We fit out commercial gyms, and our clients want dead lift training without a loaded bar. We need a selectorized dead lift machine: a platform to stand on, a handle for each hand, and built-in weights chosen with a pin.

1. Volume is 200 a year. Aim for a making cost of €3,000 each and at most €30,000 of tooling in all.
2. Floor space is at most 1,300 mm wide by 2,050 mm long, and mass at most 450 kg. It must go together on site under a 2.5 m ceiling.
3. Users weigh up to 160 kg and may stand at the platform's edge while lifting the full load. Nothing may stay bent, and the edge may sag 5 mm at most.
4. The standing surface is at most 200 mm above the floor and is reached from the front without a trip edge.
5. The grips start at most 320 mm above the standing surface, with the hands as close as 250 mm from the middle. They must rise at least 650 mm.
6. At full load a straight upward pull takes at least 500 N at each hand. One step of the pin changes this by 35 N at most.
7. The pull should be lightest off the floor, where lifters are weakest, and grow by at least a tenth by the time they stand.
8. Each hand moves on its own. One hand alone must feel the same force at the same pin setting.
9. Users will let go at the top with the full load. Steel must not strike steel.
10. Moving weights are enclosed, except where the load is chosen.
11. Anything flexible that carries the load breaks at no less than six times its highest working pull.
12. Guides and bearings last 500,000 full lifts. Wearing parts are changed with hand tools while the machine stands in place.
13. It stands indoors on a level floor, may be anchored, has no power supply, and meets sweat and disinfectant daily.

# The design

**What the lift asks for**

Two hands at 500 N or more, a rise of 650 mm and a growing pull set the mechanism. The platform's load is the user plus the pull of upright ropes: 160 × 9.81 + 2 × 555 = 2,680 N, say 2,700 N, possibly all at one edge. Independent hands rule out a rigid lifting frame, so each handle hangs on its own rope.

**One weight stack behind the platform**

Two stacks, one beside each hand, would also make the hands independent. But a second shell with its end plates, guides and carriage adds about 65 kg to a machine of 400 kg and passes the 450 kg limit. I put one stack in a tower behind the platform.

A single long rope serves both hands. It runs from one side to the other over nine pulleys, of which the middle one hangs the carriage. The stack hangs on two strands, so the tension is half its weight everywhere. One hand alone feels the same force and lifts the stack half as far.

**Pulleys that travel up a slope**

A fixed pulley at the floor is simplest, but its pull never changes. Instead each handle's rope is anchored at the top of a sloping arm, runs down to a pulley on a sliding head, and turns up to the hand. The long rope pulls the head down with 873 N. The hand feels 873 / (1 + cos a), where a is the angle between its rope and the guide.

On an upright guide an upright rope gives 437 N, too little, and no growth. At a 35° slope it gives 873 / 1.574 = 555 N. For a lifter 250 mm behind the resting pulleys, the rope leans about 44° toward the tower at the floor (441 N) and 5° the other way at the top (582 N).

Head travel is 650 mm. A hand that rises plumb over the resting pulley gains at least 2 × 650 × sin 35° = 746 mm; with an upright rope it gains 1,020 mm.

**Heads that turn toward the hand**

The guides lie about 460 mm from the middle and a hand may be at 250 mm. Seen along the guide, the rope to a hand above the resting pulley then leans about 35° inward and would rub a fixed pulley's rim. So the whole head leans by turning its guide in end bearings, up to 38° inward, where a wheel meets a strip on the arm. Outward it stops at 2° on an acetal pad. Both rope brackets ride on bearings, so the ropes do not wind round the guide. A sprung roller follows the back of the hand's rope.

**Guides that take an offset pull**

With an upright rope at the hand, the ropes pull on levers of 42 to 85 mm about the guide and make 555 × (0.042 + 0.085) + 873 × 0.048 = 112 N·m. Over the 58 mm between the centres of two linear bearings that is 1.9 kN, plus or minus half the side pull: about 2.2 kN on the worse one. In plain bushes, at a friction of 0.2, the two reactions of 3.9 kN in all would drag with 0.8 kN, nearly the rope's whole pull. Self-aligning ball bearings rated 6.7 kN for 50 km give (6.7 / 2.2)³ × 50 = 1,400 km, or 1.1 million full lifts of 1.3 m. They need a hard track, so the guide is 25 mm shaft of 60 HRC, hard chromed against sweat.

**Plates, pin and a dropped stack**

Nineteen plates of 460 × 100 × 25 mm weigh 8.7 kg each. With a carriage of about 12 kg the stack is 178 kg, or 1,750 N. A plate changes the hand's force by 8.7 × 9.81 / 3.15 = 27 N; 35 mm plates would pass 35 N. A 10 mm pin locks a plate to a 20 mm stem, and a magnet keeps the pin in.

Two rubber rings, 70 mm across and 80 mm high, catch the stack. A drop from full travel that squeezes them by 56 mm brings 1,750 × (0.65 + 0.056) = 1,240 J. Rings 33 mm high are estimated to take only 760 J. By their height these take 760 × 80 / 33 = 1,840 J, less about a sixth because taller rubber bulges more easily: some 1,530 J. A hole in the floor plate lets the stem's tip through if they ever squeeze by more than 65 mm.

At lighter settings the lifted plates land on the resting ones, and bare plates would strike steel on steel. Two rubber cushions, 70 mm across and 3 mm thick, are therefore glued on every plate, round the guides; the top plate's catch the carriage. If each is 0.2 mm thin and settles by 0.1 mm, nineteen of them bring the lowest plate 19 × 0.3 = 5.7 mm nearer the carriage. The stem's holes are 6 mm taller than wide to let the pin in all the same.

**A low platform with stiff edges**

The deck lies on a 100 mm square spine and is 168 mm high; a 150 mm spine would make it 218 mm. A 45° ramp, folded from the same 6 mm plate, runs 162 mm forward and cuts the step at the front to 6 mm; a run of 138 mm would leave 30 mm to trip on. The deck overhangs the spine by up to 335 mm, so six folded lugs carry it on twelve tapered ribs of 8 mm. Deck and lugs are S355: the estimated peak of 190 MPa would leave S235 little reserve. Three cross bolts run through crush tubes, so tightening them does not squeeze the spine.

**A tower for a 2.5 m ceiling**

The weight guides are 1,665 mm long. Dropped through plain holes in the top plate, they would need 3.4 m of height. Slots let each guide rise from behind, come forward and go down through the stack; its end reaches 2,479 mm. The tower is 1,782 mm high; with one 104 mm taller the end would reach 2,583 mm. The back cover hangs on two hooks and magnet strips, and the cap locks it without tools.

**Processes for 200 a year**

The tooling limit rules out castings and large injection moulds.
- The base is sawn box tube, MIG welded and powder coated.
- Plates, brackets, shell and deck are laser cut, and folded where needed. Bearing seats are bored afterwards.
- Pulleys are turned from aluminium.
- The three large ABS covers are thermoformed, which asks for draft and round edges. Only the small round covers and arm caps are injection moulded.
- Feet, guide bumpers and grips are pressed in rubber. The plates' cushions are cut from rubber sheet, 2.8 to 3 mm thick.
- Bearings, collars, plate bushes, fasteners and ropes with swaged ends are bought.

**Putting it together**

1. Weld and coat the frames; press in bearings; fit feet and base pulleys.
2. Build the heads. Slide each guide through its tabs, bracket, collars, bumpers and head.
3. Screw down the tower. Load bumpers, cushioned plates and carriage from behind, then fit the weight guides.
4. Tension the ropes, which are reeved as their pulleys go in, and fit the handles.
5. Level and anchor; bolt on the platform; hang the back cover; press on the cap.

**Check against the brief**

1. Cost and tooling: not costed; pieces, labour and tools must be priced against €3,000 and €30,000 before release.
2. Size and mass: met, 1,140 × 1,830 mm and about 400 kg. Ceiling: met, with 21 mm to spare.
3. Edge load: to be tested. Estimates at 2,700 N are 190 MPa and under 3 mm of sag. For a lifter above the resting pulleys the ropes lean forward at the top and the load nears 3,000 N, so the test must use that.
4. Standing height: met, 168 mm. Trip edge: met; the ramp ends with its top 168 − 162 = 6 mm above the floor.
5. Grip start: met, 285 mm. Rise: met, 746 mm at the least. Hands at 250 mm: met above the resting pulleys, 35° of the 38° available; missed 250 mm farther back, where the rope starts about 10° out of the pulley's plane and rubs its rim. The heads must lean farther inward, and the deck's edges, which they would then hit, must be cut back; the angle and the cut have to be worked out. The model that follows has neither yet, and that holds up its release.
6. Force: met with an upright rope, 555 N in steps of 27 N. A rope in line with the guide gives only 437 N, and one more than 77° from it, as above the resting pulleys at the top, passes 35 N a step. The buyer must say whether the limits hold there too; if so, the stack needs 4 × 500 = 2,000 N, in thinner plates.
7. Growing pull: met, about 30% at 250 mm behind the resting pulleys. It shrinks to about a tenth at 500 mm.
8. Independent hands: met; with one hand or two, the long rope pulls each head with 178 × 9.81 / 2 = 873 N.
9. Dropped stack: to be tested. The bumpers are estimated to take 1,530 J, and the drop from full travel brings 1,240 J. At lighter settings only the plates' 3 mm cushions part the steel; the energy that they can take isn't shown and has to be worked out. Drop tests must also show that the pin still enters once the cushions have settled.
10. Enclosure: met; only the pin window is open, where the load is chosen. It is 108 mm wide and still lets a hand reach moving plates. That hazard stays open: a guard or a narrower window must be designed before release, and a warning label isn't in the model yet.
11. Rope strength: met in a lift, on the expected 16 kN against 0.87 kN; the supplier must confirm it. Missed in a full drop, by estimate: stack bumpers squeezed by 56 mm ask for 2 × 56 = 112 mm more of the long rope, and the heads, already on their own bumpers, give at most 2 × 24 = 48 mm. The other 64 mm would stretch its 8.6 m by 0.7%, at some 5 kN, while a sixth of 16 kN is 2.7 kN. A preloaded spring between the carriage and its pulley could give way instead. It has to be worked out and is not in the model that follows, which also holds up its release. Handle straps and their seams: to be tested; they need 5.2 kN.
12. Life: to be tested; the linear bearing's rating must be confirmed. Rope change: to be tested. Spanners and hexagon keys ease the pulley bolts, and the rope guards turn aside. Bearing change in place: not shown; its steps and hand tools must be laid down.
13. Surroundings: coatings to be tested with the gyms' cleaners. The guides need oil monthly.

I accept two more trade-offs. Hands held wider than the guides drag the rope toward the pulley's rim, because the heads lean outward only 2°. The tower also has about 100 mm of free height above the raised carriage.

design.py (build123d, millimetres) builds the pieces and their assembly, and ends with product, the parts list, where each made piece names the folder of its shop programs. Its other words: bodies: what moves as one, the first standing still; joins: how the copies of a body hold; joints: a tree, each at 0 in the pose drawn; stops: copies that meet at the end of a range; couples: gears, screws, belts and cables; springs: their two ends; cables: drawn only; order: each copy with the way it comes from, and how far; show: about six seconds of the product at work; carries: the load of its use; yearly: how many are made in a year; spec: the ratings, loads, sizes and flows of such a product. Part 1 of 3:

FILE: design.py
"""Selectorized dead lift machine. y runs from the ramp to the tower; copy 1 of a pair is the left one."""
from math import acos, atan2, cos, degrees, hypot, pi, radians, sin, sqrt, tan

from build123d import *


SIDES = (-1, 1)
BELOW, ABOVE = (Align.CENTER, Align.CENTER, Align.MAX), (Align.CENTER, Align.CENTER, Align.MIN)
M10_CLEAR, M12_CLEAR = 11, 13.5
BEARING_FIT, DOWEL_FIT, RUBBER_FIT = 0.015, 0.03, 0.8  # interference on the diameter

# Base
FOOT_H, FOOT_W, FOOT_PITCH, FOOT_SINK = 12, 70, 36, 6
WELD_NUT_PILOT = 2.5  # DIN 929: the hole is this much wider than the thread
WALL, TUBE_R = 4, 6
SPINE, SPINE_Y, SPINE_L, SILL_H, FRONT_SILL_L, REAR_SILL_Y = 100, 175, 1265, 50, 120, 810
SILL_TOP, BEAM_TOP = FOOT_H + SILL_H, FOOT_H + SPINE
BEAM_L, BEAM_FOOT_X, BEAM_HOLE = 480, 195, 20
PAD_L, PAD_W, PAD_T, PAD_X = 150, 80, 15, 135
TOWER_SCREW_X, TOWER_SCREW_Y = 170, 22
CROSS_Y = 1410
LEVEL_X, ANCHOR_X, ANCHOR_D = 400, 290, 14
ARM_W, ARM_H, ARM_L, ARM_X, ARM_Y, SLOPE, TOE = 50, 130, 1068, 545, 451, 35, 4.3
BRACE_H, BRACE_AT = 150, 805
STRIP_T, STRIP_H, STRIP_AT, STRIP_L = 12, 18, 175, 795
PLUG_RIM, PLUG_RISE, PLUG_SCREW = 5, 20, 6
PLUG_L, PLUG_W, PLUG_WALL, PLUG_PLAY = 16, 30, 2, 1.2
CHANNEL_T, CHANNEL_W, CHANNEL_H = 5, 104, 40  # inside sizes
CHANNEL_SLOT, CHANNEL_SLOT_W, CHANNEL_SLOT_AT = 40, 52, 29  # the lower bracket's stud swings in it while the rope is slack
LUG_T, LUG_W = 10, 40

# Platform
DECK_T, DECK_FRONT_W, DECK_BACK_W, DECK_END, DECK_BOW, DECK_R = 6, 770, 650, 1446, 22, 20
RAMP_Y, RAMP_ANGLE = 162, 45
DECK_Z = SILL_TOP + SPINE + DECK_T
DECK_BOLT_Y, DECK_BOLT_Z = (330, 850, 1280), 102
RIB_T, RIB_WEB, RIB_H, RIB_SPLAY, RIB_L, RIB_LEVEL, RIB_TIP = 8, 60, 80, 30, 240, 30, 12  # the lugs and their ribs
CRUSH_D, CRUSH_L = 20, 108  # the welding jig sets the lugs 0.6 wider than these tubes

# Head guides; places are measured up the arm from its toe
GUIDE_D, GUIDE_OFF, GUIDE_DOWN = 25, 40, 51
GUIDE_UNDER = 0.05  # before its 0.015 of chrome; plated, the guide slides through its ball bearings
TAB_T, TAB_R, TAB_ROOT, SEAT_D, LIP, LIP_D = 10, 32, 88, 47, 2, 41
LOW_TAB_AT, TOP_TAB_AT = 137, 1052  # their outer faces
BALLS_D, BALLS_W = 40, 6  # the row of balls in a guide bearing
BEARING_W, SPACER_D, SPACER_T, COLLAR_D, COLLAR_W, COLLAR_SCREW = 12, 32, 3, 45, 12, 17
BUMPER_D, BUMPER_L = 52, 36
BRACKET_R, BRACKET_END_R, TOP_BRACKET_T, TOP_REACH, TOP_LIP_D = 29, 12, 12, 42, 43
LOW_BRACKET_T, LOW_REACH, LOW_SWING, LOW_LIP_D = 12, 50, 15, 44
STUD_D, STUD_L, STUD_THREAD = 12, 36, 22
LOW_COLLAR_AT = LOW_TAB_AT + LIP + BEARING_W + SPACER_T
SWIVEL_AT = TOP_TAB_AT - LIP - BEARING_W - SPACER_T
TOP_COLLAR_AT = SWIVEL_AT - BEARING_W - SPACER_T
GUIDE_L = TOP_TAB_AT - LOW_TAB_AT + 5
HEAD_AT = LOW_COLLAR_AT + BUMPER_L

# Heads
LEAN_IN, LEAN_OUT, LEAN_USUAL = 38, 2, 24  # far enough in to point at a hand beside the shin
LEAN = {-1: 0, 1: 16}
SLEEVE_D, SLEEVE_L, NECK_D, NECK_L, NECK_BEARING_W = 48, 128, 35, 16, 10
STEP_D, STEP_L = 38, 1  # the neck bearing's abutment
BUSH_D, BUSH_L, BUSH_BORE_L, SLEEVE_BORE = 40, 58, 122, 28  # at full stack a linear bearing carries 2.2 kN of the 7.3 that it bears
BORE_CLIP_T, BORE_GROOVE_D, BORE_GROOVE_W, BORE_GROOVE_AT = 1.75, 42.5, 1.85, 3.8  # DIN 472, 40 mm
CLIP_T, CLIP_GROOVE = 1.5, 1.6  # the neck's circlip, 35 mm
CHEEK_T, CHEEK_IN, CHEEK_R, AXLE_AT, AXLE_UP = 4, 17, 48, 63, 80
AXLE_D, AXLE_L = 10, 59
COVER_RIM, COVER_RISE, COVER_WALL, COVER_SINK = 3, 10, 2, 2.5
FOLLOWER_T, FOLLOWER_IN, FOLLOWER_R, EAR_R, ROLLER_AT, FOLLOW = 3, 12.5, 46, 9, 58, 45
ROLLER_D, ROLLER_WAIST, WASHER_D, WASHER_SEAT = 18, 15, 22, 14
PIN_R, PIN_SPREAD, PIN_ANGLE, DOWEL_D = 20, 150, -55, 4  # the pins that the springs bear on
WIRE, COIL_R, COIL_PITCH, COILS, SPRING_LEG = 1.2, 7, 1.3, 4, 22
KEEPER_R, KEEPER_T, KEEPER_AT = 15, 1, 7.4  # the ring rib in a round cover; its tip is measured from the cheek
WHEEL_D, WHEEL_W, WHEEL_AT, WHEEL_PLAY = 30, 8, 110, 0.2
JOURNAL_D, SPIGOT_D, SPIGOT_L, FLANGE_D, FLANGE_T = 12, 10, 3, 16, 3.5  # the wheel's stud
WHEEL_GROOVE_D, WHEEL_GROOVE_W, WHEEL_STUD_L = 11.5, 1.1, 14  # DIN 471, 12 mm
STOP_D, STOP_T, STOP_EDGE, STOP_SINK, STOP_UP = 14, 6, 1.5, 3, 23  # the outward stop
CHEEK_OUT = CHEEK_IN + CHEEK_T
BUSH_AT = BORE_GROOVE_AT + BORE_GROOVE_W
NECK_AT = SLEEVE_L + STEP_L
WHEEL_CLIP_AT = FLANGE_T + WHEEL_W + 2 * WHEEL_PLAY
PIN_LEAD = degrees(acos((COIL_R + (WIRE + DOWEL_D) / 2) / PIN_R))
COIL_ANGLE = 360 * (COILS + 1) - 2 * PIN_LEAD - PIN_SPREAD
STROKE = TOP_COLLAR_AT - BUMPER_L - HEAD_AT - SLEEVE_L - NECK_L

# Handles; heights are measured from the centre of the ball
BALL_R, BALL_TOP, BALL_TOP_D, BALL_AHEAD = 16, 20, 24, 30
EYE_R, EYE_WIRE, EYE_Z = 14.5, 5, 37
SHANK_D, SHANK_IN, END_THREAD, END_THREAD_L = 12, 14, 8, 10  # the rope's terminal
BARREL_D, BARREL_AT = 15, 8  # the eye's nut
STRAP_W, STRAP_T, STRAP_R, STRAP_LAP, STRAP_LEAN = 20, 1.5, 5, 40, 25
GRIP_L, GRIP_D, GRIP_NECK_D, GRIP_END_D, GRIP_END_L, GRIP_BAND, GRIP_Z = 145, 33, 30, 39, 16, 36, 220
PATCH_DEPTH, PATCH_FROM = 0.6, 3
CORE_D, CORE_WALL, CORE_MOUTH_R = 25, 2, 1.5

# Pulleys and traps
SMALL_D, LARGE_D, PULLEY_W, GROOVE_DEPTH, GROOVE_R, GROOVE_W, ROPE = 90, 114, 20, 10, 4, 12, 6
HUB_D, HUB_W, RING_D, RING_W, HUB_LIP_D = 30, 9, 16, 24, 24
TRAP_T, TRAP_W, TRAP_LIP, TRAP_GAP = 2, 22, 20, 2.5
FOOT_PULLEY_AT, REAR_PULLEY_BACK, TOP_PULLEY_DOWN, TOP_PULLEY_TURN = 232, 60, 62, 25
SMALL_R, LARGE_R = (d / 2 - GROOVE_DEPTH + ROPE / 2 for d in (SMALL_D, LARGE_D))
CABLE_X = (LUG_T + RING_W) / 2

# Tower; depths are measured from its front face
TOWER_Y, TOWER_W, TOWER_D, TOWER_TOP, FACE_W, FACET = 1526, 506, 301, 1768, 184, 10
BACK_LEAN, BACK_VEE, SHELL_T, SHELL_R, FACET_R, FLANGE_AT = 2, 16, 3, 8, 33, 242
FLOOR_T, ROOF_T, ROOF_Z = 8, 10, 1752
MAGNET_W, MAGNET_T, DOOR_T, DOOR_HALF, DOOR_L = 12, 1.5, 1.2, 255, 1750
HOOK_W, HOOK_L, HOOK_T, HOOK_LIP, HOOK_X = 30, 25, 2, 12, 170
HOOK_SLOT_L, HOOK_SLOT_W, HOOK_SLOT_AT = 38, 10, 21  # from the back to the slot's near edge
NOTCH_W, NOTCH_H = 90, 20  # finger holds
CAP_TOP, CAP_H, CAP_R, CAP_OVER, CAP_WALL, DRAFT = 1782, 30, 12, 6, 2.5, 3
CAP_STUD_X, CAP_STUD_Y, CAP_STUD_D, BARB_RAMP = 210, (55, 135), 8, 1
CROWN, CROWN_R, PANEL_EDGE = 22, 600, 4
PANEL_WALL, PANEL_BREAK = 2.5, 0.5
PANEL_Z, SEAM_Z, PANEL_TOP, PANEL_R = 80, 813, 1704, 20
PANEL_FOOT_W, PANEL_SEAM_W, PANEL_TOP_W, PANEL_FLANK_R = 270, 308, 252, 14000
WINDOW_W, WINDOW_Z, WINDOW_H, WINDOW_R, WINDOW_DEPTH, WINDOW_EDGE = 108, 480, 585, 14, 24, 10
BLOCK_D, BLOCK_X, BLOCK_Z = 16, 78, (170, 450, 770, 900, 1596)
FLOOR_Z, ROOF_TOP = BEAM_TOP + PAD_T, ROOF_Z + ROOF_T
LOWER_PANEL = (PANEL_Z, SEAM_Z - 0.5, PANEL_FOOT_W, PANEL_SEAM_W, PANEL_R, 7)
UPPER_PANEL = (SEAM_Z + 0.5, PANEL_TOP, PANEL_SEAM_W, PANEL_TOP_W, 7, PANEL_R)

# Weight stack
PLATES, PLATE_L, PLATE_W, PLATE_T, STACK_Y = 19, 460, 100, 25, 1645
ROD_D, ROD_X, ROD_THREAD, ROD_HOLE, STEM_D, STEM_HOLE, STEM_TIP = 16, 82, 45, 18, 20, 25, 15
STEM_CROSS_HOLE = 13  # wider than the pin by what the plates' tolerances add up to
STEM_SETTLE = 6  # the holes reach this much higher, for cushions that are thin or have settled
ROD_SLOT, ROD_CHAMFER, ROD_WASHER_T = 62, 1.5, 3
PLATE_BUSH_D, PLATE_BUSH_BORE, PLATE_BUSH_L, PLATE_SEAT = 22, 17, 20, 20.5
CUSHION_D, CUSHION_H, PLATE_GAP = 70, 80, 3  # the gap between plates is filled by their cushions
PLATE_PITCH = PLATE_T + PLATE_GAP
BUSHING_AF, BUSHING_HEX, BUSHING_H, BUSHING_THREAD, BUSHING_IN = 30, 14, 40, 24, 24
FORK_T, FORK_W, FORK_H, FORK_BOLT, FORK_SLOT = 8, 36, 190, 80, 24
SHIELD_W, SHIELD_H, SHIELD_T, SHIELD_FOOT, SHIELD_SCREW_X, SHIELD_SCREW_Y = 190, 200, 2, 24, 48, 36
PIN_D, PIN_HOLE, PIN_L, KNOB_D, KNOB_T, KNOB_L, KNOB_NECK = 10, 10.5, 90, 38, 7, 30, 22
PIN_TIP_D, PIN_NOSE, PIN_AF, PIN_FLAT_L, PIN_FLAT_AT = 4, 6, 8, 6, 4
PIN_THREAD, PIN_PITCH, PIN_STUD_L, PIN_RELIEF_D, PIN_RELIEF_W = 8, 1.25, 15, 6.4, 2.5  # the stud that the knob screws on
KNOB_THREAD_L, KNOB_DRILL_D, KNOB_DRILL_L = 17.5, 6.8, 20  # from the floor of the magnet's recess
PIN_MAGNET_D, PIN_MAGNET_BORE, PIN_MAGNET_T = 18, 12, 4
TETHER_D, TETHER_R, TETHER_PITCH, TETHER_TURNS, TETHER_AT = 3.5, 7, 5, 24, 27
TETHER_BEND, TETHER_UP = 20, 10  # where the cord turns onto the carriage
STACK_Z = FLOOR_Z + FLOOR_T + CUSHION_H
CARRIAGE_Z = STACK_Z + PLATES * PLATE_PITCH + PLATE_T
FORK_GAP = RING_W + TRAP_T  # the welding jig sets the legs 0.3 wider
ROD_TOP = ROOF_TOP + 15


# ---- Frames in which the pieces are placed

def point(frame, x=0, y=0, z=0):
    return (frame * Pos(x, y, z)).position


def way(frame, x=0, y=0, z=0):
    return point(frame, x, y, z) - frame.position


def arm(side):
    """At the toe of an arm: y up the slope, z out of its top face."""
    return Pos(side * ARM_X, ARM_Y, FOOT_H) * Rot(0, 0, side * TOE) * Rot(SLOPE, 0, 0)


def guide(side):
    return arm(side) * Pos(-side * (ARM_W / 2 + GUIDE_OFF), 0, -GUIDE_DOWN)


def on_guide(side, at, up=1):
    """On a guide's axis: z up or down the slope, x toward the arm."""
    return guide(side) * Plane((0, at, 0), (side, 0, 0), (0, up, 0)).location


def head(side):
    return guide(side) * Rot(0, -side * LEAN[side], 0) * Pos(0, HEAD_AT, 0)


def sleeve(side, at=0):
    """On a sleeve's axis, x toward its wheel, which lies level under the strip at full lean."""
    return head(side) * Rot(0, side * LEAN_IN, 0) * Plane((0, at, 0), (side, 0, 0), (0, 1, 0)).location


def axle(side, out=0, face=1, angle=0):
    """On a head's axle: z along it toward one face, x turned from square to the guide toward uphill."""
    return head(side) * Pos(0, AXLE_AT, AXLE_UP) * Rot(-angle, 0, 0) * Plane((face * out, 0, 0), (0, 0, 1), (face, 0, 0)).location


def handle(side, z=0):
    """At the centre of the ball, which lies on the rims of the head's pulley."""
    reach = SMALL_D / 2 + sqrt(BALL_R**2 - (GROOVE_W / 2) ** 2)
    return head(side) * Pos(0, AXLE_AT, AXLE_UP) * Rot(-SLOPE, 0, 0) * Pos(0, -BALL_AHEAD, sqrt(reach**2 - BALL_AHEAD**2) + z)


def top_bracket(side):
    return on_guide(side, SWIVEL_AT + LIP, -1) * Rot(0, 0, 180 + side * LEAN[side])


def low_bracket(side):
    return on_guide(side, HEAD_AT + NECK_AT + LOW_BRACKET_T, -1) * Rot(0, 0, side * (LOW_SWING - 90))


def wing(side):
    """On one half of the tower's leaning back, from its ridge: x across, y outward, z upward."""
    return BACK * Rot(0, 0, -side * BACK_VEE)


TOWER, STACK, FRONT = Pos(0, TOWER_Y, 0), Pos(0, STACK_Y, 0), Rot(90, 0, 0)
BACK = Pos(0, TOWER_D, FOOT_H) * Rot(BACK_LEAN, 0, 0)
PIN = STACK * Pos(0, -PLATE_W / 2, STACK_Z + PLATE_T / 2) * Rot(90, 0, 0)
FEET = [Pos(0, SPINE_Y + FRONT_SILL_L / 2, 0), *(STACK * Pos(s * BEAM_FOOT_X, 0, 0) for s in SIDES)]
FOOT_SCREWS = [Pos(s * FOOT_PITCH / 2, s * FOOT_PITCH / 2, 0) for s in SIDES]

# Each pulley's z points from its mount to its traps.
FOOT_PULLEY = point(guide(1), LOW_REACH * sin(radians(LOW_SWING)) - SMALL_R, FOOT_PULLEY_AT, -LOW_REACH * cos(radians(LOW_SWING)))
CHANNEL = Pos(0, FOOT_PULLEY.Y, FOOT_PULLEY.Z) * Rot(SLOPE, 0, 0)
CABLE_Z = SILL_TOP - LUG_T - RING_W / 2
FLAT_Y = point(CHANNEL, y=-SMALL_R).Y + LARGE_R + 6
FOOT_PULLEYS = [CHANNEL * Pos(s * FOOT_PULLEY.X, 0, 0) * Rot(180, 0, 0) for s in SIDES]
FLAT_PULLEYS = [Pos(s * (CABLE_X + LARGE_R), FLAT_Y, CABLE_Z) * Rot(180, 0, 0) for s in SIDES]
REAR_PULLEYS = [STACK * Plane((s * CABLE_X, SPINE / 2 + REAR_PULLEY_BACK, CABLE_Z + SMALL_R), (0, 1, 0), (s, 0, 0)).location for s in SIDES]
TOP_PULLEYS = [STACK * Pos(s * LARGE_R, 0, ROOF_Z - TOP_PULLEY_DOWN) * Rot(0, 0, s * TOP_PULLEY_TURN) * Plane((0, SMALL_R, 0), (0, 0, 1), (s, 0, 0)).location for s in SIDES]
CARRIAGE_PULLEY = STACK * Pos(0, -TRAP_T / 2, CARRIAGE_Z + FORK_BOLT) * Rot(-90, 0, 0)
SMALL_PULLEYS = FOOT_PULLEYS + REAR_PULLEYS + TOP_PULLEYS + [axle(s) for s in SIDES]
LARGE_PULLEYS = FLAT_PULLEYS + [CARRIAGE_PULLEY]


# ---- Shapes that several pieces share

def ring(outer, bore, height, z=0):
    with BuildPart() as part:
        with BuildSketch(Plane.XY.offset(z)):
            Circle(outer / 2)
            Circle(bore / 2, mode=Mode.SUBTRACT)
        extrude(amount=height)
    return part.part


def drill_hole(d, depth):
    """What a twist drill takes out, down from z = 0."""
    with BuildPart() as part:
        Cylinder(d / 2, depth, align=BELOW)
        with Locations((0, 0, -depth)):
            Cone(0, d / 2, 0.3 * d, align=BELOW)
    return part.part


def tube(width, height):
    with BuildSketch() as section:
        RectangleRounded(width, height, TUBE_R)
        RectangleRounded(width - 2 * WALL, height - 2 * WALL, TUBE_R - WALL, mode=Mode.SUBTRACT)
    return section.sketch


def folded(corners, thickness, radius):
    """The section of a folded sheet, from the corners of its inner face, which turns left."""
    with BuildSketch() as section:
        with BuildLine():
            FilletPolyline(*corners, radius=radius)
            offset(amount=thickness, side=Side.RIGHT)
        make_face()
    return section.sketch


def teardrop(radius, *corners):
    """A circle with straight flanks to two corners: seen from the circle, the first on the left, the second on the right."""
    turns = [atan2(y, x) + s * acos(radius / hypot(x, y)) for s, (x, y) in zip((1, -1), corners)]
    with BuildSketch() as outline:
        Circle(radius)
        Polygon(corners[0], *((radius * cos(a), radius * sin(a)) for a in turns), corners[1], align=None)
    return outline.sketch


def link(radius, end_radius, reach):
    """Two circles joined by their tangents."""
    turn = acos((radius - end_radius) / reach)
    x, y = cos(turn), sin(turn)
    with BuildSketch() as outline:
        with BuildLine():
            ThreePointArc((radius * x, radius * y), (-radius, 0), (radius * x, -radius * y))
            ThreePointArc((reach + end_radius * x, end_radius * y), (reach + end_radius, 0), (reach + end_radius * x, -end_radius * y))
            for s in SIDES:
                Line((radius * x, s * radius * y), (reach + end_radius * x, s * end_radius * y))
        make_face()
    return outline.sketch


# ---- Base

def make_spine():
    with BuildPart() as part:
        with BuildSketch(Plane.XZ):
            add(tube(SPINE, SPINE))
        extrude(amount=-SPINE_L)
        with Locations([Pos(0, y - SPINE_Y, DECK_BOLT_Z - SILL_TOP - SPINE / 2) * Rot(0, 90, 0) for y in DECK_BOLT_Y]):
            Hole(CRUSH_D / 2 + 0.125)
    return part.part


def make_crush_tube():
    """It runs through the spine and takes the squeeze of a platform bolt."""
    return ring(CRUSH_D, M10_CLEAR, CRUSH_L, -CRUSH_L / 2)


def make_front_sill():
    with BuildPart() as part:
        with BuildSketch(Plane.XZ):
            add(tube(SPINE, SILL_H))
        extrude(amount=-FRONT_SILL_L)
        with Locations((0, FRONT_SILL_L / 2, -SILL_H / 2)), Locations(FOOT_SCREWS):
            Hole((8 + WELD_NUT_PILOT) / 2, 2 * WALL)
    return part.part


def make_rear_sill():
    """The long cable runs through it to the tower."""
    with BuildPart() as part:
        with BuildSketch(Plane.XZ):
            add(tube(SPINE, SILL_H))
        extrude(amount=REAR_SILL_Y - STACK_Y + SPINE / 2)
    return part.part


def make_tower_beam():
    """The weight guides hang over two holes in it, and drop into them while their lower nuts go on."""
    with BuildPart() as part:
        with BuildSketch(Plane.YZ):
            add(tube(SPINE, SPINE))
        extrude(amount=BEAM_L / 2, both=True)
        with BuildSketch(Plane.XZ):
            with Locations([(s * CABLE_X, CABLE_Z - FOOT_H - SPINE / 2) for s in SIDES]):
                Circle(BEAM_HOLE / 2)
        extrude(amount=SPINE, both=True, mode=Mode.SUBTRACT)
        with Locations([(s * ROD_X, 0, SPINE / 2) for s in SIDES]):
            Hole(BEAM_HOLE / 2, 2 * WALL)
        with Locations([(s * BEAM_FOOT_X, 0, -SPINE / 2) for s in SIDES]), Locations(FOOT_SCREWS):
            Hole((8 + WELD_NUT_PILOT) / 2, 2 * WALL)
    return part.part

def brace_face(side, frame):
    """The inner face of an arm and its brace, seen from a frame; its normal points to the spine."""
    place = frame.inverse() * arm(side)
    return Plane(point(place, -side * ARM_W / 2), z_dir=way(place, -side))


def make_cross_tube(side):
    with BuildPart() as part:
        with BuildSketch(Plane.YZ.offset(side * SPINE / 2)):
            add(tube(SPINE, SILL_H))
        extrude(amount=side * ARM_X)
        split(bisect_by=brace_face(side, Pos(0, CROSS_Y, 0)))
        with Locations((side * ANCHOR_X, 0)):
            Hole(ANCHOR_D / 2)
        with Locations((side * LEVEL_X, 0, -SILL_H / 2)):
            Hole((10 + WELD_NUT_PILOT) / 2, 2 * WALL)
    return part.part


UNDERSIDE = Plane((0, 0, 0), z_dir=(0, sin(radians(SLOPE)), cos(radians(SLOPE))))


def make_arm(side):
    with BuildPart() as part:
        with BuildSketch(Plane.XZ):
            with Locations((0, -ARM_H / 2)):
                add(tube(ARM_W, ARM_H))
        extrude(amount=-ARM_L)
        split(bisect_by=UNDERSIDE)
        with Locations(Plane((side * ARM_W / 2, ARM_L - PLUG_SCREW, -ARM_H / 2), z_dir=(side, 0, 0))):
            Hole(4 / 2, 2 * WALL)
    return part.part


def make_brace():
    with BuildPart() as part:
        with BuildSketch(Plane.XY.offset(-ARM_H)):
            with Locations((0, BRACE_AT)):
                add(tube(ARM_W, BRACE_H))
        extrude(amount=-BRACE_AT)
        split(bisect_by=UNDERSIDE)
    return part.part

def make_channel(side):
    """In the frame of the foot pulleys; open underneath, with a slot for the cable."""
    top, half = RING_W / 2, CHANNEL_W / 2
    with BuildPart() as part:
        with BuildSketch(Plane.YZ.offset(side * SPINE / 2)):
            add(folded([(half, top - CHANNEL_H), (half, top), (-half, top), (-half, top - CHANNEL_H)], CHANNEL_T, CHANNEL_T))
        extrude(amount=side * ARM_X)
        split(bisect_by=brace_face(side, CHANNEL))
        with Locations((side * FOOT_PULLEY.X, 0)):
            Hole(M10_CLEAR / 2)
        with Locations((side * (FOOT_PULLEY.X + CHANNEL_SLOT_AT), half, top)):
            Box(CHANNEL_SLOT_W, CHANNEL_SLOT, 2 * top + CHANNEL_SLOT, mode=Mode.SUBTRACT)
    return part.part


def make_pulley_bar():
    """It lies across under the spine and carries both flat pulleys."""
    pitch = 2 * (CABLE_X + LARGE_R)
    with BuildPart() as part:
        with BuildSketch():
            RectangleRounded(pitch + LUG_W, LUG_W, LUG_W / 4)
        extrude(amount=LUG_T)
        with GridLocations(pitch, 0, 2, 1):
            Hole(10 / 2)
    return part.part


def make_rear_lug():
    """Its root spans the whole flat of the tower beam's wall."""
    with BuildPart() as part:
        with BuildSketch():
            add(teardrop(LUG_W / 2, *((REAR_PULLEY_BACK, z - CABLE_Z - SMALL_R) for z in (BEAM_TOP - TUBE_R, FOOT_H + TUBE_R))))
        extrude(amount=LUG_T)
        Hole(10.5 / 2)
    return part.part


def make_top_lug():
    with BuildPart() as part:
        with BuildSketch():
            with Locations((TOP_PULLEY_DOWN, 0)):
                Rectangle(TOP_PULLEY_DOWN + LUG_W / 2, LUG_W, align=(Align.MAX, Align.CENTER))
            fillet(vertices().group_by(Axis.X)[0], LUG_W / 4)
        extrude(amount=LUG_T)
        Hole(10 / 2)
    return part.part


def make_platform_lug():
    """Its web is bolted to the spine; two tapered ribs spread from it and carry the deck's overhang. x points outward, and the deck lies on z = 0."""
    ribs = [Pos(RIB_T, s * RIB_WEB / 2) * Rot(0, 0, s * RIB_SPLAY) for s in (1, -1)]
    with BuildPart() as part:
        with BuildSketch():
            add(folded([point(ribs[0], RIB_L), point(ribs[0]), point(ribs[1]), point(ribs[1], RIB_L)], RIB_T, 1.5 * RIB_T))
        extrude(amount=-RIB_H)
        for rib in ribs:
            with BuildSketch(Plane(rib * FRONT)):
                Polygon((RIB_LEVEL, -RIB_H), (RIB_L, -RIB_H), (RIB_L, -RIB_TIP), align=None)
            extrude(amount=2 * RIB_T, both=True, mode=Mode.SUBTRACT)
        with Locations(Plane((RIB_T, 0, DECK_BOLT_Z + DECK_T - DECK_Z), z_dir=(1, 0, 0))):
            Hole(M10_CLEAR / 2, RIB_T)
    return part.part


def make_tower_pad():
    with BuildPart() as part:
        with BuildSketch():
            RectangleRounded(PAD_L, PAD_W, 6)
        extrude(amount=PAD_T)
        with Locations((ROD_X - PAD_X, 0)):
            Hole(ROD_HOLE / 2)
        with Locations([(TOWER_SCREW_X - PAD_X, s * TOWER_SCREW_Y) for s in SIDES]):
            Hole(12 / 2)
    return part.part


def make_guide_tab():
    with BuildPart() as part:
        with BuildSketch():
            add(teardrop(TAB_R, (GUIDE_OFF, TAB_ROOT / 2), (GUIDE_OFF, -TAB_ROOT / 2)))
        extrude(amount=TAB_T)
        with Locations((0, 0, TAB_T)):
            CounterBoreHole(LIP_D / 2, (SEAT_D - BEARING_FIT) / 2, TAB_T - LIP)
    return part.part


def make_wheel_strip():
    with BuildPart() as part:
        Box(STRIP_T, STRIP_L, STRIP_H, align=(Align.CENTER, Align.MIN, Align.MIN))
    return part.part


def arm_cap_moulding():
    """z runs up the arm; a hollow plug and a rib centre it in the tube's end."""
    wide, high, top = ARM_W - 2 * WALL - PLUG_PLAY, ARM_H - 2 * WALL - PLUG_PLAY, PLUG_RIM + PLUG_RISE
    radius = (ARM_H**2 / 4 + PLUG_RISE**2) / (2 * PLUG_RISE)
    arch = Plane((0, 0, top - radius), z_dir=(1, 0, 0))

    def dome(inset):
        with BuildPart() as solid:
            with BuildSketch():
                RectangleRounded(ARM_W - 2 * inset, ARM_H - 2 * inset, TUBE_R - inset)
            extrude(amount=top, taper=1)
            with Locations(arch):
                Cylinder(radius - inset, 2 * ARM_W, mode=Mode.INTERSECT)
            fillet(faces().sort_by(Axis.Z)[-1].edges(), 3 - inset)
        return solid.part

    with BuildPart() as part:
        for size, taper, mode in (((wide, PLUG_W), -0.5, Mode.ADD), ((PLUG_WALL - 0.5, high), -0.5, Mode.ADD),
                                  ((wide - 2 * PLUG_WALL, PLUG_W - 2 * PLUG_WALL), 0.5, Mode.SUBTRACT)):
            with BuildSketch(Plane.XY.offset(-PLUG_L)):
                RectangleRounded(*size, 0.5)
            extrude(amount=PLUG_L + top, taper=taper, mode=mode)
        with Locations(arch):
            Cylinder(radius - PLUG_WALL / 2, 2 * ARM_W, mode=Mode.INTERSECT)
        add(dome(0) - dome(PLUG_WALL))
    return part.part


def make_arm_cap():
    """A screw in the arm's wall pins it through the hole."""
    with BuildPart() as part:
        add(arm_cap_moulding())
        with Locations(Plane((ARM_W / 2, 0, -PLUG_SCREW), z_dir=(1, 0, 0))):
            Hole(4.2 / 2, ARM_W / 2)
    return part.part


def make_foot():
    with BuildPart() as part:
        with BuildSketch(Plane.XY.offset(FOOT_H)):
            RectangleRounded(FOOT_W, FOOT_W, 8)
        extrude(amount=-FOOT_H, taper=2)
        with Locations([p * Rot(180, 0, 0) for p in FOOT_SCREWS]):
            CounterBoreHole(9 / 2, 16 / 2, FOOT_SINK)
    return part.part


def make_platform():
    """Deck and ramp have a gritted anti-slip coat. Its origin lies on the floor under the ramp's edge."""
    under, kink = DECK_Z - DECK_T, RAMP_Y + DECK_T * tan(radians(RAMP_ANGLE / 2))
    ramp = Plane((0, RAMP_Y, DECK_Z), (1, 0, 0), (0, -sin(radians(RAMP_ANGLE)), cos(radians(RAMP_ANGLE))))
    run = RAMP_Y / cos(radians(RAMP_ANGLE))
    edge = ramp.from_local_coords((0, -run, -DECK_T))
    with BuildPart() as part:
        with BuildSketch(Plane.YZ):
            add(folded([(DECK_END + 2 * DECK_BOW, under), (kink, under), (edge.Y, edge.Z)], DECK_T, 1.5 * DECK_T))
        extrude(amount=DECK_FRONT_W / 2, both=True)
        with BuildSketch():
            with BuildLine():
                Polyline((DECK_BACK_W / 2, DECK_END), (DECK_FRONT_W / 2, RAMP_Y + 10), (DECK_FRONT_W / 2, -10), (0, -10))
                RadiusArc((DECK_BACK_W / 2, DECK_END), (0, DECK_END + DECK_BOW), -(DECK_BACK_W**2 / 4 + DECK_BOW**2) / (2 * DECK_BOW))
                mirror(about=Plane.YZ)
            make_face()
            fillet([v for v in vertices() if abs(v.Y - DECK_END) < 1], DECK_R)
        extrude(amount=DECK_Z, mode=Mode.INTERSECT)
        fillet([e for e in edges().filter_by(Axis(ramp.origin, ramp.z_dir)) if e.center().Y < 10], DECK_R)
    return part.part


# ---- Guides and heads

def make_head_guide():
    with BuildPart() as part:
        Cylinder((GUIDE_D - GUIDE_UNDER) / 2, GUIDE_L, align=ABOVE)
        chamfer(edges().filter_by(GeomType.CIRCLE), 0.6)
    return part.part


def make_guide_spacer():
    return ring(SPACER_D, GUIDE_D + 0.25, SPACER_T)


def make_guide_bumper():
    """It covers the collar and grips the guide."""
    with BuildPart() as part:
        Cylinder(BUMPER_D / 2, BUMPER_L, align=ABOVE)
        fillet(edges().sort_by(Axis.Z)[-1], 2)
        with Locations(Rot(180, 0, 0)):
            CounterBoreHole((GUIDE_D - RUBBER_FIT) / 2, (COLLAR_D - RUBBER_FIT) / 2, COLLAR_W)
    return part.part


def make_bracket(thickness, reach, opening):
    with BuildPart() as part:
        with BuildSketch():
            add(link(BRACKET_R, BRACKET_END_R, reach))
        extrude(amount=thickness)
        with Locations((0, 0, thickness)):
            CounterBoreHole(opening / 2, (SEAT_D - BEARING_FIT) / 2, thickness - LIP)
        with Locations((reach, 0)):
            Hole(10 / 2)
    return part.part


def make_upper_bracket():
    return make_bracket(TOP_BRACKET_T, TOP_REACH, TOP_LIP_D)


def make_lower_bracket():
    return make_bracket(LOW_BRACKET_T, LOW_REACH, LOW_LIP_D)


def make_sleeve():
    with BuildPart() as part:
        Cylinder(SLEEVE_D / 2, SLEEVE_L, align=ABOVE)
        Cylinder(STEP_D / 2, NECK_AT, align=ABOVE)
        Cylinder(NECK_D / 2 + 0.005, SLEEVE_L + NECK_L, align=ABOVE)
        chamfer(edges().sort_by(Axis.Z)[-1], 0.5)
        with Locations(Rot(180, 0, 0)):
            CounterBoreHole(SLEEVE_BORE / 2, BUSH_D / 2, BUSH_BORE_L)
        chamfer(edges().group_by(Axis.Z)[0], 0.5)
        add(ring(BORE_GROOVE_D, SLEEVE_BORE, BORE_GROOVE_W, BORE_GROOVE_AT), mode=Mode.SUBTRACT)
        add(ring(SLEEVE_D, NECK_D - 2, CLIP_GROOVE, NECK_AT + NECK_BEARING_W), mode=Mode.SUBTRACT)
        with Locations(Plane((SLEEVE_D / 2, 0, WHEEL_AT), z_dir=(1, 0, 0))):
            Hole(SPIGOT_D / 2 + 0.1, SLEEVE_D / 2)
    return part.part


def make_cheek():
    """x points away from the guide, y down the slope; the slot limits the follower's swing."""
    root = sqrt((SLEEVE_D / 2) ** 2 - CHEEK_IN**2) - AXLE_UP
    with BuildPart() as part:
        with BuildSketch():
            add(teardrop(CHEEK_R, (root, AXLE_AT - SLEEVE_L + 2), (root, AXLE_AT - 2)))
            SlotArc(CenterArc((0, 0), PIN_R, -PIN_ANGLE + 1, -FOLLOW - 2, mode=Mode.PRIVATE), DOWEL_D + 0.6, mode=Mode.SUBTRACT)
        extrude(amount=CHEEK_T / 2, both=True)
        Hole(AXLE_D / 2)
        with PolarLocations(PIN_R, 1, -PIN_ANGLE - PIN_SPREAD):
            Hole((DOWEL_D - DOWEL_FIT) / 2)
    return part.part


def make_outer_cheek():
    """Tapped for the lean stop."""
    with BuildPart() as part:
        add(make_cheek())
        with Locations((STOP_UP - AXLE_UP, 0)):
            Hole(4 / 2)
    return part.part


def make_follower_plate():
    with BuildPart() as part:
        with BuildSketch():
            Circle(FOLLOWER_R)
            with Locations((FOLLOWER_R - EAR_R, 0)):
                add(link(2 * EAR_R - 2, EAR_R, ROLLER_AT - FOLLOWER_R + EAR_R))
            fillet([v for v in vertices() if abs(hypot(v.X, v.Y) - FOLLOWER_R) < 0.01 and v.Y * v.Y > 1], 5)
        extrude(amount=FOLLOWER_T / 2, both=True)
        Hole(WASHER_SEAT / 2)
        with Locations((ROLLER_AT, 0)):
            Hole(5.5 / 2)
        with PolarLocations(PIN_R, 1, SLOPE - PIN_ANGLE):
            Hole((DOWEL_D - DOWEL_FIT) / 2)
    return part.part


def make_shoulder_washer():
    seat = FOLLOWER_IN + FOLLOWER_T - RING_W / 2 - 0.25
    with BuildPart() as part:
        Cylinder(WASHER_SEAT / 2 + 0.04, seat, align=BELOW)
        chamfer(edges().sort_by(Axis.Z)[0], 0.4)
        Cylinder(WASHER_D / 2, CHEEK_IN - FOLLOWER_IN - FOLLOWER_T - 0.3, align=ABOVE)
        Hole(AXLE_D / 2 + 0.1)
    return part.part


def make_axle(length, thread, depth):
    """Tapped from both ends."""
    with BuildPart() as part:
        Cylinder(AXLE_D / 2 - 0.01, length)
        chamfer(edges().filter_by(GeomType.CIRCLE), 0.5)
        with Locations([Plane((0, 0, s * length / 2), z_dir=(0, 0, s)) for s in SIDES]):
            Hole(thread / 2, depth)
            Hole(0.825 * thread / 2, depth + 3)
    return part.part


def make_pulley_axle():
    return make_axle(AXLE_L, 4, 12)


def make_roller_axle():
    return make_axle(2 * FOLLOWER_IN, 5, FOLLOWER_IN)


def make_roller():
    half = FOLLOWER_IN - 0.3
    with BuildPart() as part:
        with BuildSketch(Plane.XZ):
            with BuildLine():
                Polyline((ROLLER_D / 2, half - 3), (ROLLER_D / 2, half), (0, half), (0, -half), (ROLLER_D / 2, -half), (ROLLER_D / 2, 3 - half))
                ThreePointArc((ROLLER_D / 2, 3 - half), (ROLLER_WAIST / 2, 0), (ROLLER_D / 2, half - 3))
            make_face()
        revolve(axis=Axis.Z)
        Hole(AXLE_D / 2 + 0.1)
    return part.part


def make_torsion_spring():
    rise = COIL_PITCH * COIL_ANGLE / 360
    with BuildPart() as part:
        add(ring(2 * COIL_R + WIRE, 2 * COIL_R - WIRE, rise + WIRE, -WIRE / 2))
        with Locations(Pos(COIL_R, 0, 0) * Rot(90, 0, 0), Rot(0, 0, COIL_ANGLE) * Pos(COIL_R, 0, rise) * Rot(-90, 0, 0)):
            Cylinder(WIRE / 2 - 0.01, SPRING_LEG, align=ABOVE)
    return part.part


def make_round_cover():
    """Its boss is screwed to the end of the axle; its rim stands just clear of the cheek, and a ring rib keeps the spring's legs on their pins."""
    top, boss = COVER_RIM + COVER_RISE, AXLE_L / 2 - CHEEK_OUT
    with BuildPart() as part:
        with BuildSketch(Plane.XZ):
            with BuildLine():
                outer = TangentArc((4.6, top), (CHEEK_R - 0.1, COVER_RIM), tangent=(1, 0))
                inner = TangentArc((6.6, top - COVER_WALL), (CHEEK_R - COVER_WALL - 0.2, COVER_RIM - 1.2), tangent=(1, 0))
                Polyline(outer @ 1, (CHEEK_R, 0.2), (CHEEK_R - COVER_WALL, 0.2), inner @ 1)
                Polyline(outer @ 0, (4.5, top - COVER_SINK), (4.5 / 2, top - COVER_SINK), (4.5 / 2, boss), (6.5, boss), inner @ 0)
            make_face()
            tip, root, height = KEEPER_T / 2, KEEPER_T / 2 + 0.1, top - COVER_WALL - KEEPER_AT
            with Locations((KEEPER_R, KEEPER_AT)):
                Polygon((-tip, 0), (tip, 0), (root, height), (-root, height), align=None)
            fillet([v for v in vertices() if abs(v.X - KEEPER_R) < KEEPER_T and v.Y > KEEPER_AT + 1], COVER_WALL / 4)
        revolve(axis=Axis.Z)
    return part.part


def make_lean_wheel():
    with BuildPart() as part:
        Cylinder(WHEEL_D / 2, WHEEL_W, align=ABOVE)
        chamfer(edges().filter_by(GeomType.CIRCLE), 0.5)
        Hole((JOURNAL_D + WHEEL_PLAY) / 2)
    return part.part


def make_wheel_stud():
    """Its spigot stands in the sleeve's wall, and its flange is welded all round."""
    with BuildPart() as part:
        Cylinder(SPIGOT_D / 2, SPIGOT_L, align=BELOW)
        Cylinder(FLANGE_D / 2, FLANGE_T, align=ABOVE)
        Cylinder(JOURNAL_D / 2, WHEEL_STUD_L, align=ABOVE)
        add(ring(FLANGE_D, WHEEL_GROOVE_D, WHEEL_GROOVE_W, WHEEL_CLIP_AT), mode=Mode.SUBTRACT)
    return part.part


def make_lean_stop():
    """A sliding pad on the outer cheek; it meets the strip before the round cover can."""
    with BuildPart() as part:
        Cylinder(STOP_D / 2, STOP_T, align=ABOVE)
        chamfer(edges().sort_by(Axis.Z)[-1], STOP_EDGE)
        with Locations((0, 0, STOP_T)):
            CounterBoreHole(4.5 / 2, 8 / 2, STOP_SINK)
    return part.part


def make_pulley(diameter):
    root = diameter / 2 - GROOVE_DEPTH + GROOVE_R
    with BuildPart() as part:
        with BuildSketch(Plane.XZ):
            Rectangle(diameter / 2, PULLEY_W, align=(Align.MIN, Align.CENTER))
            chamfer(vertices().group_by(Axis.X)[-1], 1)
            with Locations((root, 0)):
                add(teardrop(GROOVE_R, *((diameter / 2 - root, s * GROOVE_W / 2) for s in (1, -1))), mode=Mode.SUBTRACT)
        revolve(axis=Axis.Z)
        with Locations((0, 0, PULLEY_W / 2)):
            CounterBoreHole(HUB_LIP_D / 2, (HUB_D - BEARING_FIT) / 2, (PULLEY_W + HUB_W) / 2)
    return part.part


def make_small_pulley():
    return make_pulley(SMALL_D)


def make_large_pulley():
    return make_pulley(LARGE_D)


def make_trap(corners):
    with BuildPart() as part:
        with BuildSketch(Plane.XZ):
            add(folded(corners, TRAP_T, TRAP_T))
        extrude(amount=TRAP_W / 2, both=True)
        Hole(10.5 / 2)
    return part.part


def make_cable_trap():
    reach = SMALL_D / 2 + TRAP_GAP
    return make_trap([(reach, -TRAP_LIP), (reach, 0), (-15, 0)])


def make_dual_trap():
    reach = LARGE_D / 2 + TRAP_GAP
    return make_trap([(reach, -TRAP_LIP), (reach, 0), (-reach, 0), (-reach, -TRAP_LIP)])


# ---- Handles

def make_ball_stop():
    """It is pushed over the rope's terminal, and the eye screws down on it."""
    with BuildPart() as part:
        with BuildSketch(Plane.XZ):
            with BuildLine():
                RadiusArc((0, -BALL_R), (BALL_R, 0), -BALL_R)
                TangentArc((BALL_R, 0), (BALL_TOP_D / 2, BALL_TOP), tangent=(0, 1))
                Polyline((BALL_TOP_D / 2, BALL_TOP), (0, BALL_TOP), (0, -BALL_R))
            make_face()
        revolve(axis=Axis.Z)
        split(bisect_by=Plane.XY.offset(-SHANK_IN))
        Hole(SHANK_D / 2 - 0.05)
        add(Pos(0, 0, BALL_TOP) * drill_hole(BARREL_D + 0.5, BALL_TOP - BARREL_AT), mode=Mode.SUBTRACT)
    return part.part

def make_strap():
    """Webbing that runs through the eye and through the grip, where its ends lap and are sewn."""
    radius = STRAP_R + STRAP_T / 2
    low = EYE_Z + sqrt((EYE_R - EYE_WIRE / 2) ** 2 - STRAP_W**2 / 4) - STRAP_T / 2
    high = GRIP_Z - sqrt((CORE_D / 2 - CORE_WALL) ** 2 - STRAP_W**2 / 4) + STRAP_T / 2
    lean = radians(STRAP_LEAN)
    apex, lap = low + radius - radius / sin(lean), high + STRAP_T + 0.05
    with BuildPart() as part:
        with BuildSketch(Plane.XZ):
            with BuildLine():
                FilletPolyline((STRAP_LAP / 2, high), ((apex - high) * tan(lean), high), (0, apex),
                               ((lap - apex) * tan(lean), lap), (-STRAP_LAP / 2, lap), radius=radius)
            trace(line_width=STRAP_T)
        extrude(amount=STRAP_W / 2, both=True)
    return part.part


def make_grip_tube():
    """Its mouths are rounded for the strap."""
    with BuildPart() as part:
        add(ring(CORE_D, CORE_D - 2 * CORE_WALL, GRIP_L, -GRIP_L / 2))
        fillet(edges().filter_by(GeomType.CIRCLE).group_by(SortBy.RADIUS)[0], CORE_MOUTH_R)
    return part.part


def make_grip():
    """A shallow patch is sunk round the top of its middle band."""
    end = GRIP_L / 2
    with BuildPart() as part:
        with BuildSketch(Plane.XZ):
            Polygon((0, 0), (GRIP_D / 2, 0), (GRIP_D / 2, GRIP_BAND / 2), (GRIP_NECK_D / 2, end - GRIP_END_L - 3),
                    (GRIP_END_D / 2, end - GRIP_END_L), (GRIP_END_D / 2, end), (0, end), align=None)
            fillet(vertices().group_by(Axis.X)[-1], 3)
            mirror(about=Plane.XZ)
        revolve(axis=Axis.Z)
        Hole((CORE_D - RUBBER_FIT) / 2)
        with BuildSketch():
            Circle(GRIP_END_D / 2)
            Circle(GRIP_D / 2 - PATCH_DEPTH, mode=Mode.SUBTRACT)
            split(bisect_by=Plane.YZ.offset(PATCH_FROM))
        extrude(amount=GRIP_BAND / 2 - 1, both=True, mode=Mode.SUBTRACT)
    return part.part

# ---- Tower

def tower_plan(z, grow=0):
    """The shell's outline at a height."""
    ridge = TOWER_D - (z - FOOT_H) * tan(radians(BACK_LEAN))
    half = [(FACE_W / 2, 0), (TOWER_W / 2, (TOWER_W - FACE_W) / 2 * tan(radians(FACET))), (TOWER_W / 2, ridge - TOWER_W / 2 * tan(radians(BACK_VEE)))]
    with BuildSketch() as plan:
        Polygon(*half, (0, ridge), *((-x, y) for x, y in half[::-1]), align=None)
        if grow:
            offset(amount=grow, kind=Kind.INTERSECTION)
    return plan.sketch


def tower_body(inset):
    with BuildPart() as body:
        with BuildSketch(Plane.XY.offset(FOOT_H)):
            add(tower_plan(-TOWER_TOP, -inset))
        extrude(amount=TOWER_TOP - FOOT_H)
        for s in SIDES:
            split(bisect_by=Plane(point(wing(s), y=-inset), z_dir=way(wing(s), y=-1)))
        upright = edges().filter_by(lambda e: e.length > TOWER_TOP / 2)
        fillet(upright.sort_by(Axis.Y)[:2], FACET_R - inset)
        fillet(upright.sort_by(Axis.Y)[2:], SHELL_R - inset)
    return body.part


def make_tower_shell():
    with BuildPart() as part:
        add(tower_body(0))
        add(tower_body(SHELL_T), mode=Mode.SUBTRACT)
        with Locations([wing(s) for s in SIDES]):
            Box(2 * FLANGE_AT, 20, 3 * TOWER_TOP, mode=Mode.SUBTRACT)
        with BuildSketch(Plane.XZ):
            with Locations((0, WINDOW_Z)):
                RectangleRounded(WINDOW_W + 14, WINDOW_H + 14, 10)
            RectangleRounded(SPINE + 4, 2 * SILL_TOP + 4, 6)
            with Locations([(s * BLOCK_X, z) for s in SIDES for z in BLOCK_Z]):
                Circle(6 / 2)
        extrude(amount=-2 * SHELL_T, mode=Mode.SUBTRACT)
    return part.part


def make_floor_plate():
    """The stem's tip can pass through it if a dropped stack squeezes the bumpers nearly flat."""
    middle = STACK_Y - TOWER_Y
    with BuildPart() as part:
        with BuildSketch():
            add(tower_plan(FLOOR_Z, -SHELL_T))
            Rectangle(TOWER_W, 2 * middle + SPINE, mode=Mode.INTERSECT)
            fillet(vertices().group_by(Axis.Y)[0], FACET_R)
            fillet(vertices().filter_by(lambda v: v.Y > 5), SHELL_R)
            with Locations([(s * ROD_X, middle) for s in SIDES]):
                Circle(ROD_D / 2 + 0.25, mode=Mode.SUBTRACT)
            with Locations((0, middle)):
                Circle(STEM_HOLE / 2, mode=Mode.SUBTRACT)
            with Locations((0, middle)), GridLocations(2 * TOWER_SCREW_X, 2 * TOWER_SCREW_Y, 2, 2):
                Circle(M12_CLEAR / 2, mode=Mode.SUBTRACT)
        extrude(amount=FLOOR_T)
    return part.part


def make_top_plate():
    """The weight guides rise through their slots from behind the stack, so that they go in under a 2.5 m ceiling."""
    middle = STACK_Y - TOWER_Y
    with BuildPart() as part:
        with BuildSketch():
            add(tower_plan(TOWER_TOP, -SHELL_T))
            fillet(vertices().group_by(Axis.Y)[0], FACET_R)
            fillet(vertices().filter_by(lambda v: v.Y > 5), SHELL_R)
            with Locations([(s * ROD_X, middle + ROD_SLOT / 2) for s in SIDES]):
                SlotCenterToCenter(ROD_SLOT, ROD_HOLE, rotation=90, mode=Mode.SUBTRACT)
            for s in SIDES:
                slot = point(wing(s), s * HOOK_X, -HOOK_SLOT_AT - HOOK_SLOT_W / 2, HOOK_Z)
                with Locations((slot.X, slot.Y)):
                    RectangleRounded(HOOK_SLOT_L, HOOK_SLOT_W, 2, rotation=-s * BACK_VEE, mode=Mode.SUBTRACT)
            with Locations((0, middle), *((s * CAP_STUD_X, y) for s in SIDES for y in CAP_STUD_Y)):
                Circle(CAP_STUD_D / 2, mode=Mode.SUBTRACT)
        extrude(amount=ROOF_T)
    return part.part


def make_access_cover():
    """In the frame of the tower's back; two notches in its lower edge take the fingers."""
    ends = [point(Rot(0, 0, -s * BACK_VEE), s * DOOR_HALF, MAGNET_T) for s in (1, -1)]
    with BuildPart() as part:
        with BuildSketch():
            add(folded([ends[0], (0, MAGNET_T / cos(radians(BACK_VEE))), ends[1]], DOOR_T, 10))
        extrude(amount=DOOR_L + 6)
        with BuildSketch(*(Plane(Rot(0, 0, -s * BACK_VEE) * Pos(s * HOOK_X, 0, 0) * FRONT) for s in SIDES)):
            RectangleRounded(NOTCH_W, 2 * NOTCH_H, NOTCH_H / 2)
        extrude(amount=-4 * MAGNET_T, mode=Mode.SUBTRACT)
    return part.part


def make_cover_hook():
    """It hangs the access cover on the top plate; its lip can leave the slot only when the cap is off."""
    with BuildPart() as part:
        with BuildSketch(Plane.YZ):
            add(folded([(-HOOK_T, -HOOK_L), (-HOOK_T, 0), (-HOOK_L, 0), (-HOOK_L, -HOOK_LIP)], HOOK_T, HOOK_T))
        extrude(amount=HOOK_W / 2, both=True)
    return part.part


def cap_body(inset, skirt=0):
    with BuildPart() as body:
        with BuildSketch(Plane.XY.offset(-skirt)):
            add(tower_plan(CAP_TOP - CAP_H, CAP_OVER - inset + skirt * tan(radians(DRAFT))))
            fillet(vertices(), 18 - inset + skirt * tan(radians(DRAFT)))
        extrude(amount=CAP_H - inset + skirt, taper=DRAFT)
        fillet(faces().sort_by(Axis.Z)[-1].edges(), CAP_R - inset)
    return body.part


def make_cap():
    with BuildPart() as part:
        add(cap_body(0))
        add(cap_body(CAP_WALL), mode=Mode.SUBTRACT)
    return part.part


def panel_outline(low, high, low_w, high_w, low_r, high_r, grow):
    with BuildSketch() as outline:
        with BuildLine():
            flank = RadiusArc((low_w / 2 + grow, low - grow), (high_w / 2 + grow, high + grow), -PANEL_FLANK_R)
            mirror(about=Plane.YZ)
            for end in (flank @ 0, flank @ 1):
                Line(end, (-end.X, end.Y))
        make_face()
        fillet(vertices().group_by(Axis.Y)[0], low_r + grow)
        fillet(vertices().group_by(Axis.Y)[-1], high_r + grow)
    return outline.sketch


def crown(body):
    return body.faces().filter_by(GeomType.CYLINDER).sort_by(SortBy.AREA)[-1]


def panel_body(sizes, inset, depth=WINDOW_DEPTH):
    """A crowned cover, y up and z out of the tower's face, from its crown back to z = -depth."""
    with BuildPart() as body:
        for z in (-depth, CROWN + 1):
            with BuildSketch(Plane.XY.offset(z)):
                add(panel_outline(*sizes, -z * tan(radians(DRAFT)) - inset))
        loft(ruled=True)
        with Locations(Plane((0, 0, CROWN - CROWN_R), (1, 0, 0), (0, 1, 0))):
            Cylinder(CROWN_R - inset, TOWER_TOP, align=ABOVE, mode=Mode.INTERSECT)
        fillet(crown(body).edges(), PANEL_EDGE - inset)
    return body.part


def lower_body(inset, depth=WINDOW_DEPTH):
    with BuildPart() as window:
        with BuildSketch(Plane.XY.offset(-CROWN - 1)):
            RectangleRounded(WINDOW_W + 2 * inset + 2, WINDOW_H + 2 * inset + 2, WINDOW_R + inset)
        extrude(amount=depth + CROWN + 2, taper=DRAFT)
    with BuildPart() as body:
        add(panel_body(LOWER_PANEL, inset, depth))
        add(Pos(0, WINDOW_Z) * Rot(0, 180, 0) * window.part, mode=Mode.SUBTRACT)
        fillet(crown(body).inner_wires()[0].edges(), WINDOW_EDGE - inset)
    return body.part


def trimmed(body):
    """The skirt is cut to the tower's front and its edge is broken; the window's return reaches into the tower."""
    with BuildPart() as tower:
        add(tower_body(0))
        with Locations((0, 0, WINDOW_Z)):
            Box(WINDOW_W + 20, TOWER_D, WINDOW_H + 20, mode=Mode.SUBTRACT)
    with BuildPart() as part:
        add(body)
        add(FRONT.inverse() * tower.part, mode=Mode.SUBTRACT)
        fillet(edges(Select.NEW).filter_by(GeomType.BSPLINE), PANEL_BREAK)
    return part.part


def make_upper_cover():
    with BuildPart() as part:
        add(trimmed(panel_body(UPPER_PANEL, 0)))
        add(panel_body(UPPER_PANEL, PANEL_WALL), mode=Mode.SUBTRACT)
    return part.part


def make_lower_cover():
    with BuildPart() as part:
        add(trimmed(lower_body(0)))
        add(lower_body(PANEL_WALL), mode=Mode.SUBTRACT)
    return part.part


BLOCK_SLANT = degrees(atan2(BLOCK_X, CROWN_R))
BLOCK_L = sqrt((CROWN_R - PANEL_WALL) ** 2 - BLOCK_X**2) - CROWN_R + CROWN - 0.1


def make_cover_block():
    """Its slanted end is glued behind the crown of a cover."""
    with BuildPart() as part:
        Cylinder(BLOCK_D / 2, 2 * BLOCK_L, align=ABOVE)
        split(bisect_by=Plane(Pos(0, 0, BLOCK_L) * Rot(0, BLOCK_SLANT, 0)), keep=Keep.BOTTOM)
        Hole(3.3 / 2)
    return part.part


# ---- Weight stack

def make_weight_plate():
    """Each guide hole has a seat for a bush, which stands on its step."""
    with BuildPart() as part:
        Box(PLATE_L, PLATE_W, PLATE_T)
        fillet(edges().filter_by(Axis.X), 1)
        Hole(STEM_HOLE / 2)
        with GridLocations(2 * ROD_X, 0, 2, 1):
            Hole(ROD_HOLE / 2)
        add([Pos(s * ROD_X, 0, PLATE_T / 2) * drill_hole(PLATE_BUSH_D, PLATE_SEAT) for s in SIDES], mode=Mode.SUBTRACT)
        with Locations(Plane.XZ):
            Hole(PIN_HOLE / 2)
    return part.part


def make_carriage_plate():
    with BuildPart() as part:
        Box(PLATE_L, PLATE_W, PLATE_T, align=BELOW)
        fillet(edges().filter_by(Axis.X), 1)
        Hole(STEM_D / 2 + 0.125)
        with GridLocations(2 * ROD_X, 0, 2, 1):
            Hole(BUSHING_THREAD / 2)
        with Locations([(s * SHIELD_SCREW_X, -SHIELD_SCREW_Y) for s in SIDES]):
            Hole(6 / 2)
    return part.part


STEM_SUNK = 6  # the pocket over the stem takes a plug weld from above
STEM_L = PLATES * PLATE_PITCH + PLATE_T + STEM_TIP - STEM_SUNK
